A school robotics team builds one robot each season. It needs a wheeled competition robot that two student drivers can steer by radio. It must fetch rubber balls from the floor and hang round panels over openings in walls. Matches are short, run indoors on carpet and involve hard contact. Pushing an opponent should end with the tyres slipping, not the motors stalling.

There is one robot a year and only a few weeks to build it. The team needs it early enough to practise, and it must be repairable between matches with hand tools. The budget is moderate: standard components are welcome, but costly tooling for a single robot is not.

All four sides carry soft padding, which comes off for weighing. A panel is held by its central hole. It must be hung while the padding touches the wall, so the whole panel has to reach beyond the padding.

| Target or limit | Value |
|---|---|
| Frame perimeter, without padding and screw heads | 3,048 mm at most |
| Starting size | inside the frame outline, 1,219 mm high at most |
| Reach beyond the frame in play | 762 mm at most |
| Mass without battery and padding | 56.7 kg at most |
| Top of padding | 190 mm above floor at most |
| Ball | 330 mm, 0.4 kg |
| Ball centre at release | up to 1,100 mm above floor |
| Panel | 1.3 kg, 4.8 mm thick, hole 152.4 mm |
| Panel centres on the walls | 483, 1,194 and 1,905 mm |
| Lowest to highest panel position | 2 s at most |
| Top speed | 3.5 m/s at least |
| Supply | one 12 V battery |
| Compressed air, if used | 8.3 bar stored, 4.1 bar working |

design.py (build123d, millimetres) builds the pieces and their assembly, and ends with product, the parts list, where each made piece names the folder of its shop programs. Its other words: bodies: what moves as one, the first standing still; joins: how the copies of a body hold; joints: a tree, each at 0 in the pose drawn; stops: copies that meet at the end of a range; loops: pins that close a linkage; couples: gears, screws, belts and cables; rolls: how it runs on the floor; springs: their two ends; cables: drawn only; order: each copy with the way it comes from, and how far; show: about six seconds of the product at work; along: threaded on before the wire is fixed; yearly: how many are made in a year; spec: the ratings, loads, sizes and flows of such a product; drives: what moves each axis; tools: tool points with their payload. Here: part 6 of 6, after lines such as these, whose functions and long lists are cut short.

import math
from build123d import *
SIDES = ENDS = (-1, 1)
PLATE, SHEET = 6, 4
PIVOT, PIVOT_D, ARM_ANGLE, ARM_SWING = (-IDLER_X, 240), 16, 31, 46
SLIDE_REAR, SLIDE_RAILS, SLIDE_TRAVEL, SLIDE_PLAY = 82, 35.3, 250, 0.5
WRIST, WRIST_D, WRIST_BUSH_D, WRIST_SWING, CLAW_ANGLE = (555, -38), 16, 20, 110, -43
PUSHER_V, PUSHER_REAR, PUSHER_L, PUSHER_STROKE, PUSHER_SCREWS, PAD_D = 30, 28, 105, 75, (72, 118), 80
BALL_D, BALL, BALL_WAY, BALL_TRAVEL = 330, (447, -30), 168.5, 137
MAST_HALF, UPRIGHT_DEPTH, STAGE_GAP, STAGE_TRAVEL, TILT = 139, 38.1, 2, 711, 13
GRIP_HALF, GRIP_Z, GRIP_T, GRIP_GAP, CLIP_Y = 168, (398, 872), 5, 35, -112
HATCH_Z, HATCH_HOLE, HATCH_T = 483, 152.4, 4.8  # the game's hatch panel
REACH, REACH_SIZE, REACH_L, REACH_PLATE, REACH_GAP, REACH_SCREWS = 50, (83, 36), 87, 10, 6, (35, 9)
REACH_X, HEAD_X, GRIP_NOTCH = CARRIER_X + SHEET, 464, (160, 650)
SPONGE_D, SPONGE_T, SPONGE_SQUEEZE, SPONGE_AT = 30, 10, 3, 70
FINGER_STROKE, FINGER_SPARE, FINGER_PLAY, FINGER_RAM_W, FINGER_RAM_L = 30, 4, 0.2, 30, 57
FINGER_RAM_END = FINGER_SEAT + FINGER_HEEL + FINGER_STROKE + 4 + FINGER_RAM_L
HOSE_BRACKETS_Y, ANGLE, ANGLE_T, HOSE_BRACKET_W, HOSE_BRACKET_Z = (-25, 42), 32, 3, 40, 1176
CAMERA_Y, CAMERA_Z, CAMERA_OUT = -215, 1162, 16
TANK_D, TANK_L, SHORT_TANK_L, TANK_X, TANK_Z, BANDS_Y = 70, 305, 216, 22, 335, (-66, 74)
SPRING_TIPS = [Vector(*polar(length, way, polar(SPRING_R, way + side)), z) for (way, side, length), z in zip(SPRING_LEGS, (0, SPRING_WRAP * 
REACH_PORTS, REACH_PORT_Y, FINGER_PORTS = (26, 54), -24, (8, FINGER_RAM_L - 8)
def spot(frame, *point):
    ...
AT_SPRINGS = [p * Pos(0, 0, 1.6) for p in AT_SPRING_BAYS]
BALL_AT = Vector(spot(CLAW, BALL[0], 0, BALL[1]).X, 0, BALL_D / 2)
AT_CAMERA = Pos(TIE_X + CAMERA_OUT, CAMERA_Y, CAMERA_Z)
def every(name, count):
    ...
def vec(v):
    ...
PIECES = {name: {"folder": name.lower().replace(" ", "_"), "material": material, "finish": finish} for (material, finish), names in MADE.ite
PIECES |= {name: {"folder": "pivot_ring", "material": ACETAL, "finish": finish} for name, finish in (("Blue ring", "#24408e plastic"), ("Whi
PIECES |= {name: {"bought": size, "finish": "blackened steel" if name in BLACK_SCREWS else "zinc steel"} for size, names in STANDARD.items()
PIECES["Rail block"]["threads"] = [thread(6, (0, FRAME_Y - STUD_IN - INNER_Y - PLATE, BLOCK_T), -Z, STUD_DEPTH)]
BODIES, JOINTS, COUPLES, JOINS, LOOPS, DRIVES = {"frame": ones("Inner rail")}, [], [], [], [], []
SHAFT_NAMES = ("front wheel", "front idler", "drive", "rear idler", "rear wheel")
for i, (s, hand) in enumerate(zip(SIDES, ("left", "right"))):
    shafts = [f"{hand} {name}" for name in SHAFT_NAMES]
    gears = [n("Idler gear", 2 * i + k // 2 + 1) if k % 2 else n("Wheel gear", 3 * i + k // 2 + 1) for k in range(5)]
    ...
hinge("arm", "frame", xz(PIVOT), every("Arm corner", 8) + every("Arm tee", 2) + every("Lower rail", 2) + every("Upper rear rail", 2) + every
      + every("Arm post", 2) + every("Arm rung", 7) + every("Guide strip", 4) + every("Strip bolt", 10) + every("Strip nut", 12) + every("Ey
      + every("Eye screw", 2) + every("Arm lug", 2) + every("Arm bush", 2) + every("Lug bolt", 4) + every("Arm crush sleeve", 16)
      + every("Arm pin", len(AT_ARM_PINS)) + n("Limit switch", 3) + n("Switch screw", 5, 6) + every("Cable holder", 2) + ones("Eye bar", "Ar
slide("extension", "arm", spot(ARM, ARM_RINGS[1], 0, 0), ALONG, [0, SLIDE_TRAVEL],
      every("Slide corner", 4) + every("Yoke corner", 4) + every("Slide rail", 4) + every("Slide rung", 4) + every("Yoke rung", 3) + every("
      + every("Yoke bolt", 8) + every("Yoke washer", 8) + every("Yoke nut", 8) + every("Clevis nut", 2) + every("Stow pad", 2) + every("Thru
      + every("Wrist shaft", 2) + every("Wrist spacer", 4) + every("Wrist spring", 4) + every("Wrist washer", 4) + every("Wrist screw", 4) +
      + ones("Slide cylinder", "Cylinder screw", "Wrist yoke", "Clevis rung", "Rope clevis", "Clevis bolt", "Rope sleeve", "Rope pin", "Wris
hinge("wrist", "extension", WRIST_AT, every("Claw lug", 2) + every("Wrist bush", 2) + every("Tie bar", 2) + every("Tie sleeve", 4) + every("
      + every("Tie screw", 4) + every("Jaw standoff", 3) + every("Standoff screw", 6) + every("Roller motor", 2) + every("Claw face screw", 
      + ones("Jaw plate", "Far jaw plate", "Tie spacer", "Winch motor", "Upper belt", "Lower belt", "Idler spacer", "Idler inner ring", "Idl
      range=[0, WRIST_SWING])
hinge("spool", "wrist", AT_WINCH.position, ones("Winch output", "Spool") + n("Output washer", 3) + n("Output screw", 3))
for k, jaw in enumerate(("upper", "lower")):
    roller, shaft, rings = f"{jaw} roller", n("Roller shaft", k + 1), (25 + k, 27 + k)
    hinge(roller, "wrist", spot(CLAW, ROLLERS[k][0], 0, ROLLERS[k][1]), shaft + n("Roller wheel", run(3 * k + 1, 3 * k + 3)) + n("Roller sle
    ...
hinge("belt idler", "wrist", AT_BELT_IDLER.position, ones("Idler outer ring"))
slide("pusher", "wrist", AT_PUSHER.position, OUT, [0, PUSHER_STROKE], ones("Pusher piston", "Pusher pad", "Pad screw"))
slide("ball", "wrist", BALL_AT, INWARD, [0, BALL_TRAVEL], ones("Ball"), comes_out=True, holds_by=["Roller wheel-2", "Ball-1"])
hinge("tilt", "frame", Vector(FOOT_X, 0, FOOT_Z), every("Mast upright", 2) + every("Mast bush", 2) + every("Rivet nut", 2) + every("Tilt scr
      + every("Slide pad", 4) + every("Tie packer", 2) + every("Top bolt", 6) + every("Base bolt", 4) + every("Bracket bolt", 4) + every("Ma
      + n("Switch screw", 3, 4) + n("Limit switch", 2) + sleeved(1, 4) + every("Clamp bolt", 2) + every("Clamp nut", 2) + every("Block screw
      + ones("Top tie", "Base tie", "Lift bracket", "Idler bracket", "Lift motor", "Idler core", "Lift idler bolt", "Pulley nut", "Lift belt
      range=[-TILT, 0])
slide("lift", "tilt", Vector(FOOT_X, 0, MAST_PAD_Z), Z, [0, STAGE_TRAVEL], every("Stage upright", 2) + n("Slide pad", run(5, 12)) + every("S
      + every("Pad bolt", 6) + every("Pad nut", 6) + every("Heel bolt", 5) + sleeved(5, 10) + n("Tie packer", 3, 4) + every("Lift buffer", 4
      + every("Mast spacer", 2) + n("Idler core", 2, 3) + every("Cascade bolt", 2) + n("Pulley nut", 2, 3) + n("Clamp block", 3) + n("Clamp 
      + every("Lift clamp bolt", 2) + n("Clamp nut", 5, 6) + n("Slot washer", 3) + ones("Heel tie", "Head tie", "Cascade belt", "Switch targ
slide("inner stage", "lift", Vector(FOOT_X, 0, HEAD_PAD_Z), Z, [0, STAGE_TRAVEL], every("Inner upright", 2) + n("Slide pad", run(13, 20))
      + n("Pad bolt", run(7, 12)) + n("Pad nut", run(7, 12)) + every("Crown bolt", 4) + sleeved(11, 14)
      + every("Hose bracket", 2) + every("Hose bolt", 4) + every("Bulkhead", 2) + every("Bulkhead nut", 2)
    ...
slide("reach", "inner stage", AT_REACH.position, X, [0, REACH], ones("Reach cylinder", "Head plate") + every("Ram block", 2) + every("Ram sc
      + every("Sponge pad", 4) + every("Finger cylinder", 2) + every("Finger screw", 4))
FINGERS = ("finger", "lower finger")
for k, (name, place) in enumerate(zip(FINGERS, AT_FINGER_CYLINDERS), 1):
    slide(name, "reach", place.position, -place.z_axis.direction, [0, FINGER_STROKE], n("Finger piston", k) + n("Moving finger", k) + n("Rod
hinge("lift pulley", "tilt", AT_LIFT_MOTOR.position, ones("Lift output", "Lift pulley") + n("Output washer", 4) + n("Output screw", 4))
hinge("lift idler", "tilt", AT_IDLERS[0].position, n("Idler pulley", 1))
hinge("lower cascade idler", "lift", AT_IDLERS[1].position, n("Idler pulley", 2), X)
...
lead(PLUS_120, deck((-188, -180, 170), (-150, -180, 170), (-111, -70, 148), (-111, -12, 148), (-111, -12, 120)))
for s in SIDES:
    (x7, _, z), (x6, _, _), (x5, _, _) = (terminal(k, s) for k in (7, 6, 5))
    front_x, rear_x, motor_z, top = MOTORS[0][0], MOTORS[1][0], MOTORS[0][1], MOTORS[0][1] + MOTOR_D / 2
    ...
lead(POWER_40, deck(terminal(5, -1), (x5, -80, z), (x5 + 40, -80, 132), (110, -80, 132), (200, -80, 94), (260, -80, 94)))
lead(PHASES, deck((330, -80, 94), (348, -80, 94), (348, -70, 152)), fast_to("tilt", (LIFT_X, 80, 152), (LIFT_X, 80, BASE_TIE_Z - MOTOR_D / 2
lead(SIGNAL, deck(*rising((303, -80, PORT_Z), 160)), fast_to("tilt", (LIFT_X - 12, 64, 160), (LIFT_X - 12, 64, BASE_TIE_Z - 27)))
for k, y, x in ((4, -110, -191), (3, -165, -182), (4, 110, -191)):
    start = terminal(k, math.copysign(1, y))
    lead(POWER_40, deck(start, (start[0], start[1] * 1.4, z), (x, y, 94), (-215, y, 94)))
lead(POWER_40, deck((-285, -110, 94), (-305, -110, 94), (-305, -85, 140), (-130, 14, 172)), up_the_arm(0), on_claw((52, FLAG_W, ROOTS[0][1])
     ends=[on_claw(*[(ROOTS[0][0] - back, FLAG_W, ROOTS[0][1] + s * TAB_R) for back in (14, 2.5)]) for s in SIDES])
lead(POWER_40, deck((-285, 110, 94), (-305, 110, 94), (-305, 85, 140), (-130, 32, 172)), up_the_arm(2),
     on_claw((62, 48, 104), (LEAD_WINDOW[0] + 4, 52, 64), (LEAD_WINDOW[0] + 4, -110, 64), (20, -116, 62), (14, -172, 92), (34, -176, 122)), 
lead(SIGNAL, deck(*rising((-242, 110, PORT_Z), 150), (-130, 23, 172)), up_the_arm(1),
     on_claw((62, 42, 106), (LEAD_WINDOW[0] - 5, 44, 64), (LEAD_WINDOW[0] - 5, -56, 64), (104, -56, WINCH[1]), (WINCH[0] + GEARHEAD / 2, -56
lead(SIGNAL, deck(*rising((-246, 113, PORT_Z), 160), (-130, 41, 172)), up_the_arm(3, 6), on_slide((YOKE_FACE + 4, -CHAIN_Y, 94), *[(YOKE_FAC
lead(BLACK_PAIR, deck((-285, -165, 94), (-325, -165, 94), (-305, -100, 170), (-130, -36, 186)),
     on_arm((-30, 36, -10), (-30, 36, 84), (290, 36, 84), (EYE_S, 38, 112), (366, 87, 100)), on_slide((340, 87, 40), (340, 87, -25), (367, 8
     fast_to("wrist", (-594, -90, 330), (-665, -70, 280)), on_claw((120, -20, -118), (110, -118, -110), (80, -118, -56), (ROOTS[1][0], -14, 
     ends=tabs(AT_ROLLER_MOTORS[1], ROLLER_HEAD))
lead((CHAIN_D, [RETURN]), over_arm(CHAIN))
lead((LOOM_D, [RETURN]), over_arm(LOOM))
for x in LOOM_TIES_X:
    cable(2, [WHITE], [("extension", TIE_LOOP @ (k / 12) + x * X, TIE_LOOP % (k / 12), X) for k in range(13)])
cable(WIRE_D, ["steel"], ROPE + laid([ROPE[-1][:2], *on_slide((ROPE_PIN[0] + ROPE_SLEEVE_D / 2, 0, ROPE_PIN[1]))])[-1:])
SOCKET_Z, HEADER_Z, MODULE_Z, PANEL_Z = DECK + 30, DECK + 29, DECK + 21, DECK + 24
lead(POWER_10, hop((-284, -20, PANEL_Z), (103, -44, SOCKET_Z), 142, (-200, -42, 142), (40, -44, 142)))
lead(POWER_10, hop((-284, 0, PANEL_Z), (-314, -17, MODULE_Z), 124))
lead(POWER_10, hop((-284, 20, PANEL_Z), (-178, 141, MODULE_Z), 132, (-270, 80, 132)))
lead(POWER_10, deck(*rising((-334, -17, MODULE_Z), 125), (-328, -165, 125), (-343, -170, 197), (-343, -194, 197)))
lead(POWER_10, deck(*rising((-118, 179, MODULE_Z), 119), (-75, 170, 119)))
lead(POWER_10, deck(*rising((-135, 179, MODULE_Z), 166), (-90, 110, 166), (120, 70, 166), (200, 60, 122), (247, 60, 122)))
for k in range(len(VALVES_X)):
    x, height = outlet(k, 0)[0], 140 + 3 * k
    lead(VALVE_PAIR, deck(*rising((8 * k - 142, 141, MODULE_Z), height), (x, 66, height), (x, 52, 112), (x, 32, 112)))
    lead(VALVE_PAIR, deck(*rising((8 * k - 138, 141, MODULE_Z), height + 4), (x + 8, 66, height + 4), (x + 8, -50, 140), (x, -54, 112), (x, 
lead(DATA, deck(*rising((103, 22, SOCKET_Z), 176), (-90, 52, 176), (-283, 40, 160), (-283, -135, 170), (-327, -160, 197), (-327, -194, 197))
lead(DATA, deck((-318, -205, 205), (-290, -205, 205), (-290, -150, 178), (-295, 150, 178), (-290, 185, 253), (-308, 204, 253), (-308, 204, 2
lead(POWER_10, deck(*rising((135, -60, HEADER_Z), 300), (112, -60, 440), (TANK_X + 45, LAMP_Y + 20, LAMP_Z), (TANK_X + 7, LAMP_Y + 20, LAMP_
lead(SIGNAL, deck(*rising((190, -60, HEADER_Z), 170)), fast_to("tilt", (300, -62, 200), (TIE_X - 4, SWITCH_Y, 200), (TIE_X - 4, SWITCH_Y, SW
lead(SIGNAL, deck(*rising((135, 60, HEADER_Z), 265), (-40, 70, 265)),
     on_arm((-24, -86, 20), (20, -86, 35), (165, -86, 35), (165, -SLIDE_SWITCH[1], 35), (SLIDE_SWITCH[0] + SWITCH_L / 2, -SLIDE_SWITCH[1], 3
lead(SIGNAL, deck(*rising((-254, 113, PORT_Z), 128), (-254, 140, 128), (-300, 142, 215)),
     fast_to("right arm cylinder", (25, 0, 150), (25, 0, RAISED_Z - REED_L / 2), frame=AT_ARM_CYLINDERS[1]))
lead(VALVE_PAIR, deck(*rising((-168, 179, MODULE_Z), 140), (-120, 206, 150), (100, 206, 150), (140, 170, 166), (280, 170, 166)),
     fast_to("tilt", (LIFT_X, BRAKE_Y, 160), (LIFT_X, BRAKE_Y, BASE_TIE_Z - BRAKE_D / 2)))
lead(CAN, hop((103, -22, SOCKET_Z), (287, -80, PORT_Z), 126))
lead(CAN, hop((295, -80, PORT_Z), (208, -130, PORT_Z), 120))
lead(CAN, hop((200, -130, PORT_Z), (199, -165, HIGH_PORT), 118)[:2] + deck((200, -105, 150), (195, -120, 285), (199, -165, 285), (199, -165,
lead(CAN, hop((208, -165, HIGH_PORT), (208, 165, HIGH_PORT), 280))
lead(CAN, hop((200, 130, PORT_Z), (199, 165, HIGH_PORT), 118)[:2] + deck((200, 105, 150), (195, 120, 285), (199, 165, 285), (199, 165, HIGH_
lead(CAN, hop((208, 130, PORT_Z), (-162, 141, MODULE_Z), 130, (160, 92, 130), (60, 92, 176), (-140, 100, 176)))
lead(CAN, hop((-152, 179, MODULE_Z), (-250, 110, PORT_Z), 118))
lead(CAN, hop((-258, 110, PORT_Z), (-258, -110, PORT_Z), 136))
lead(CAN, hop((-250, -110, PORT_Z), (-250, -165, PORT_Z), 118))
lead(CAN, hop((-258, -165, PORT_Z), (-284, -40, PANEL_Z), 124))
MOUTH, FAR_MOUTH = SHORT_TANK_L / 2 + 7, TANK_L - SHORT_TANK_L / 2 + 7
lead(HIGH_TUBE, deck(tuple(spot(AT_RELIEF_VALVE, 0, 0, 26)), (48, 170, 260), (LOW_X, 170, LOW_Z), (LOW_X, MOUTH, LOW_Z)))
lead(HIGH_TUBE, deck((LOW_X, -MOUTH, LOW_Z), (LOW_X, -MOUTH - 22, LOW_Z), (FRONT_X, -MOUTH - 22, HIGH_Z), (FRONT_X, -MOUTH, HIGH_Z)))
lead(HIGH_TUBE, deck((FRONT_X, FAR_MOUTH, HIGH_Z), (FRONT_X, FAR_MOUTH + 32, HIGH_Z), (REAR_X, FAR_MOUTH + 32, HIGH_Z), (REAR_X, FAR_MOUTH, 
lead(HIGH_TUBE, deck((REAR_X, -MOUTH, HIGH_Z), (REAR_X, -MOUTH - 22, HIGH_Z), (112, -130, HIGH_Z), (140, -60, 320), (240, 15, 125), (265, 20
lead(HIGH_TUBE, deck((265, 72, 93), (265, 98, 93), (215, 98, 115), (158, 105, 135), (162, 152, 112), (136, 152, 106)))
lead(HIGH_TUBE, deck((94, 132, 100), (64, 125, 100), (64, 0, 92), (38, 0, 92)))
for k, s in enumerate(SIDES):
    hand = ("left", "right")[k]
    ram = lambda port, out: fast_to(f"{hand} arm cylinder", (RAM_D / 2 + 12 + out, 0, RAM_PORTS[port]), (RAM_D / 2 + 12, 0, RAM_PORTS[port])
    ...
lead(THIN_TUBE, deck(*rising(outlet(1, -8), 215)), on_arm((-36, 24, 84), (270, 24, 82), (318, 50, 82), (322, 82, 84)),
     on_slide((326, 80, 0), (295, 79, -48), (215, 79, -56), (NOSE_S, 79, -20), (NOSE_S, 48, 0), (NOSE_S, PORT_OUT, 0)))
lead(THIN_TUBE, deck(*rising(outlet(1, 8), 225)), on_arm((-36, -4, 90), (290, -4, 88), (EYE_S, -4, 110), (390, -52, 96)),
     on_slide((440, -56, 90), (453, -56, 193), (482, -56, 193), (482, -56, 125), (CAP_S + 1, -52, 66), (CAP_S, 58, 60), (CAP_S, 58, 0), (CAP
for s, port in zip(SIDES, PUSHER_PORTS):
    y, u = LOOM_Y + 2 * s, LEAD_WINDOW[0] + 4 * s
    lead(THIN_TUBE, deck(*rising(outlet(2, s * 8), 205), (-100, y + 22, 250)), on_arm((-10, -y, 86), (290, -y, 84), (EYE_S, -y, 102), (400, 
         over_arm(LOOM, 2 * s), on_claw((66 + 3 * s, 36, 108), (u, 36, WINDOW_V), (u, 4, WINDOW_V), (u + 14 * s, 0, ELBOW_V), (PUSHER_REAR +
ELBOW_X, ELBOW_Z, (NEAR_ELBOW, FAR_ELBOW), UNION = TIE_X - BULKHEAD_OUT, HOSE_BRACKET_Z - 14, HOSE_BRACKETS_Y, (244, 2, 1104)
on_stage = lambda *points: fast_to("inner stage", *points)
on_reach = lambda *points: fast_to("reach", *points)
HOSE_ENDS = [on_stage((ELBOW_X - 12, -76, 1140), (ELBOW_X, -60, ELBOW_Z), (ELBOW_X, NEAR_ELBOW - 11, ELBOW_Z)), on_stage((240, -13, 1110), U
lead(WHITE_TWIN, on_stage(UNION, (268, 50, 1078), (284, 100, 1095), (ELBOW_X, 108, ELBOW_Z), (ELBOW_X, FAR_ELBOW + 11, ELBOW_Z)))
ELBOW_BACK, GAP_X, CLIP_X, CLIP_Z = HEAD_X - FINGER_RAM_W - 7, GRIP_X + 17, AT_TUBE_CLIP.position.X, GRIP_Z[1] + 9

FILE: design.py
finger_port = lambda k, port: on_reach(*[(x, y, HATCH_Z + k * (FINGER_RAM_END - port)) for x, y in ((ELBOW_BACK - 15, -22), (ELBOW_BACK - 15, 0), (ELBOW_BACK, 0))])
reach_port = lambda port: on_reach(*[(REACH_X + port, REACH_PORT_Y, HATCH_Z + REACH_SIZE[1] / 2 + up) for up in (20, 7)])
TWIN_ENDS = [(on_stage((GAP_X - 4, -112, 492), (GAP_X - 4, -58, 492)) + on_reach((GAP_X - 4, -56, 566)), [finger_port(1, port) for port in FINGER_PORTS]),
             (on_stage((GAP_X + 4, -70, 590), (GAP_X + 6, -62, 640)) + on_reach((GAP_X + 18, -26, 634), (GAP_X + 20, REACH_PORT_Y, 556)), [reach_port(port) for port in REACH_PORTS])]
for k, (s, y, (slack, ports)) in enumerate(zip(SIDES, HOSE_BRACKETS_Y, TWIN_ENDS)):
    cable(4, [COIL_AIR] * 2, laid(deck((-20 + 12 * k, -40, 205), (-70 + 10 * k, -86, 225), (-100 + 10 * k, -86, 292))) + coiled(2 - s) + laid(HOSE_ENDS[k]),
          starts=[deck(*rising(outlet(3 + k, e * 8), 165)) for e in SIDES])
    lead(WHITE_TWIN, on_stage((ELBOW_X, y, HOSE_BRACKET_Z + 13), (ELBOW_X, y, 1226), (CLIP_X, -10 * s - 36, 1226), (CLIP_X, -10 * s - 36, CLIP_Z + 2 * s),
                              (CLIP_X, CLIP_Y - 24, CLIP_Z + 2 * s), (GAP_X, -161, CLIP_Z), (GAP_X, -160, 830), (GAP_X, -182 + 22 * k, 800), (GAP_X, -182 + 22 * k, 640),
                              (GAP_X, -130, 575 + 12 * k)), slack, ends=ports)
for k, port in enumerate(FINGER_PORTS):
    lead((4, [WHITE_AIR]), finger_port(1, port)[:0:-1], on_reach((ELBOW_BACK - 15, 54 + 6 * k, 560), (ELBOW_BACK - 15, 54 + 6 * k, 410)), finger_port(-1, port)[1:])
cable(3.5, [RETURN], laid(deck(*rising((103, 44, SOCKET_Z), 215), (-50, -76, 235), (-85, -86, 295))) + coiled(0)
      + laid(on_stage((274, -40, 1130), (284, 12, 1180), (284, -40, 1215), (284, -130, 1178), (296, -165, 1154), (AT_CAMERA.position.X, -168, 1154),
                      (AT_CAMERA.position.X, CAMERA_Y + 27, CAMERA_Z - 8))))

product = {
    "name": "FRC competition robot with ball arm and hatch elevator",
    "yearly": 1,
    "pieces": PIECES,
    "bodies": BODIES,
    "joins": JOINS,
    "joints": JOINTS,
    "stops": STOPS,
    "loops": LOOPS,
    "couples": COUPLES,
    "drives": DRIVES,
    "springs": [{"copy": copy, "from": ["extension", vec(spot(place, *SPRING_TIPS[0]))], "to": ["wrist", vec(spot(place, *SPRING_TIPS[1]))]}
                for copy, place in zip(every("Wrist spring", 4), AT_SPRINGS)],
    "rolls": {"along": [-1, 0, 0], "wheels": [[f"{hand} {name}", f"Tyre-{3 * i + k + 1}"] for i, hand in enumerate(("left", "right")) for k, name in enumerate(SHAFT_NAMES[::2])]},
    "tools": [{"on": "Pusher pad-1", "at": vec(BALL_AT), "payload_kg": 0.4}, {"on": "Moving finger-1", "at": [HEAD_X + SHEET + SPONGE_T, 0, HATCH_Z], "payload_kg": 1.3}],
    "cables": CABLES,
    "order": ORDER,
    "show": [
        {"move": {"ball": BALL_TRAVEL, "upper roller": -360, "lower roller": 360}, "seconds": 0.8},
        {"move": {"arm": ARM_SWING, "wrist": WRIST_SWING, "tilt": -TILT, "roll": 300}, "seconds": 1.2},
        {"move": {"extension": SLIDE_TRAVEL, "wrist": 50, "tilt": 0}, "seconds": 1},
        {"move": {"pusher": PUSHER_STROKE, "ball": 0, "upper roller": 360, "lower roller": -360}, "seconds": 0.5},
        {"move": {"reach": REACH, "roll": 0}, "seconds": 0.5},
        {"move": dict.fromkeys(FINGERS, FINGER_STROKE), "seconds": 0.3},
        {"move": {"reach": 0, "lift": STAGE_TRAVEL}, "seconds": 1.3},
        {"move": {"reach": REACH}, "seconds": 0.3},
        {"move": dict.fromkeys(FINGERS, 0), "seconds": 0.3},
        {"move": {"lift": 0, "reach": 0, "extension": 0, "pusher": 0}, "seconds": 1.3},
        {"move": {"wrist": 0, "arm": 0}, "seconds": 1},
    ],
    # The mass is an estimate: 52 kg, and 6 each for battery and bumpers. The flow names the first tank for the whole air circuit
    "spec": {"grams": 64000, "size": [None, None, 1219], "volts": 12,
             "flows": [{"of": "air", "bar": 8.3, "in": [TANK_X, MOUTH - 1, TANK_Z], "out": [TANK_X, 1 - MOUTH, TANK_Z], "bore": 3}]},
}
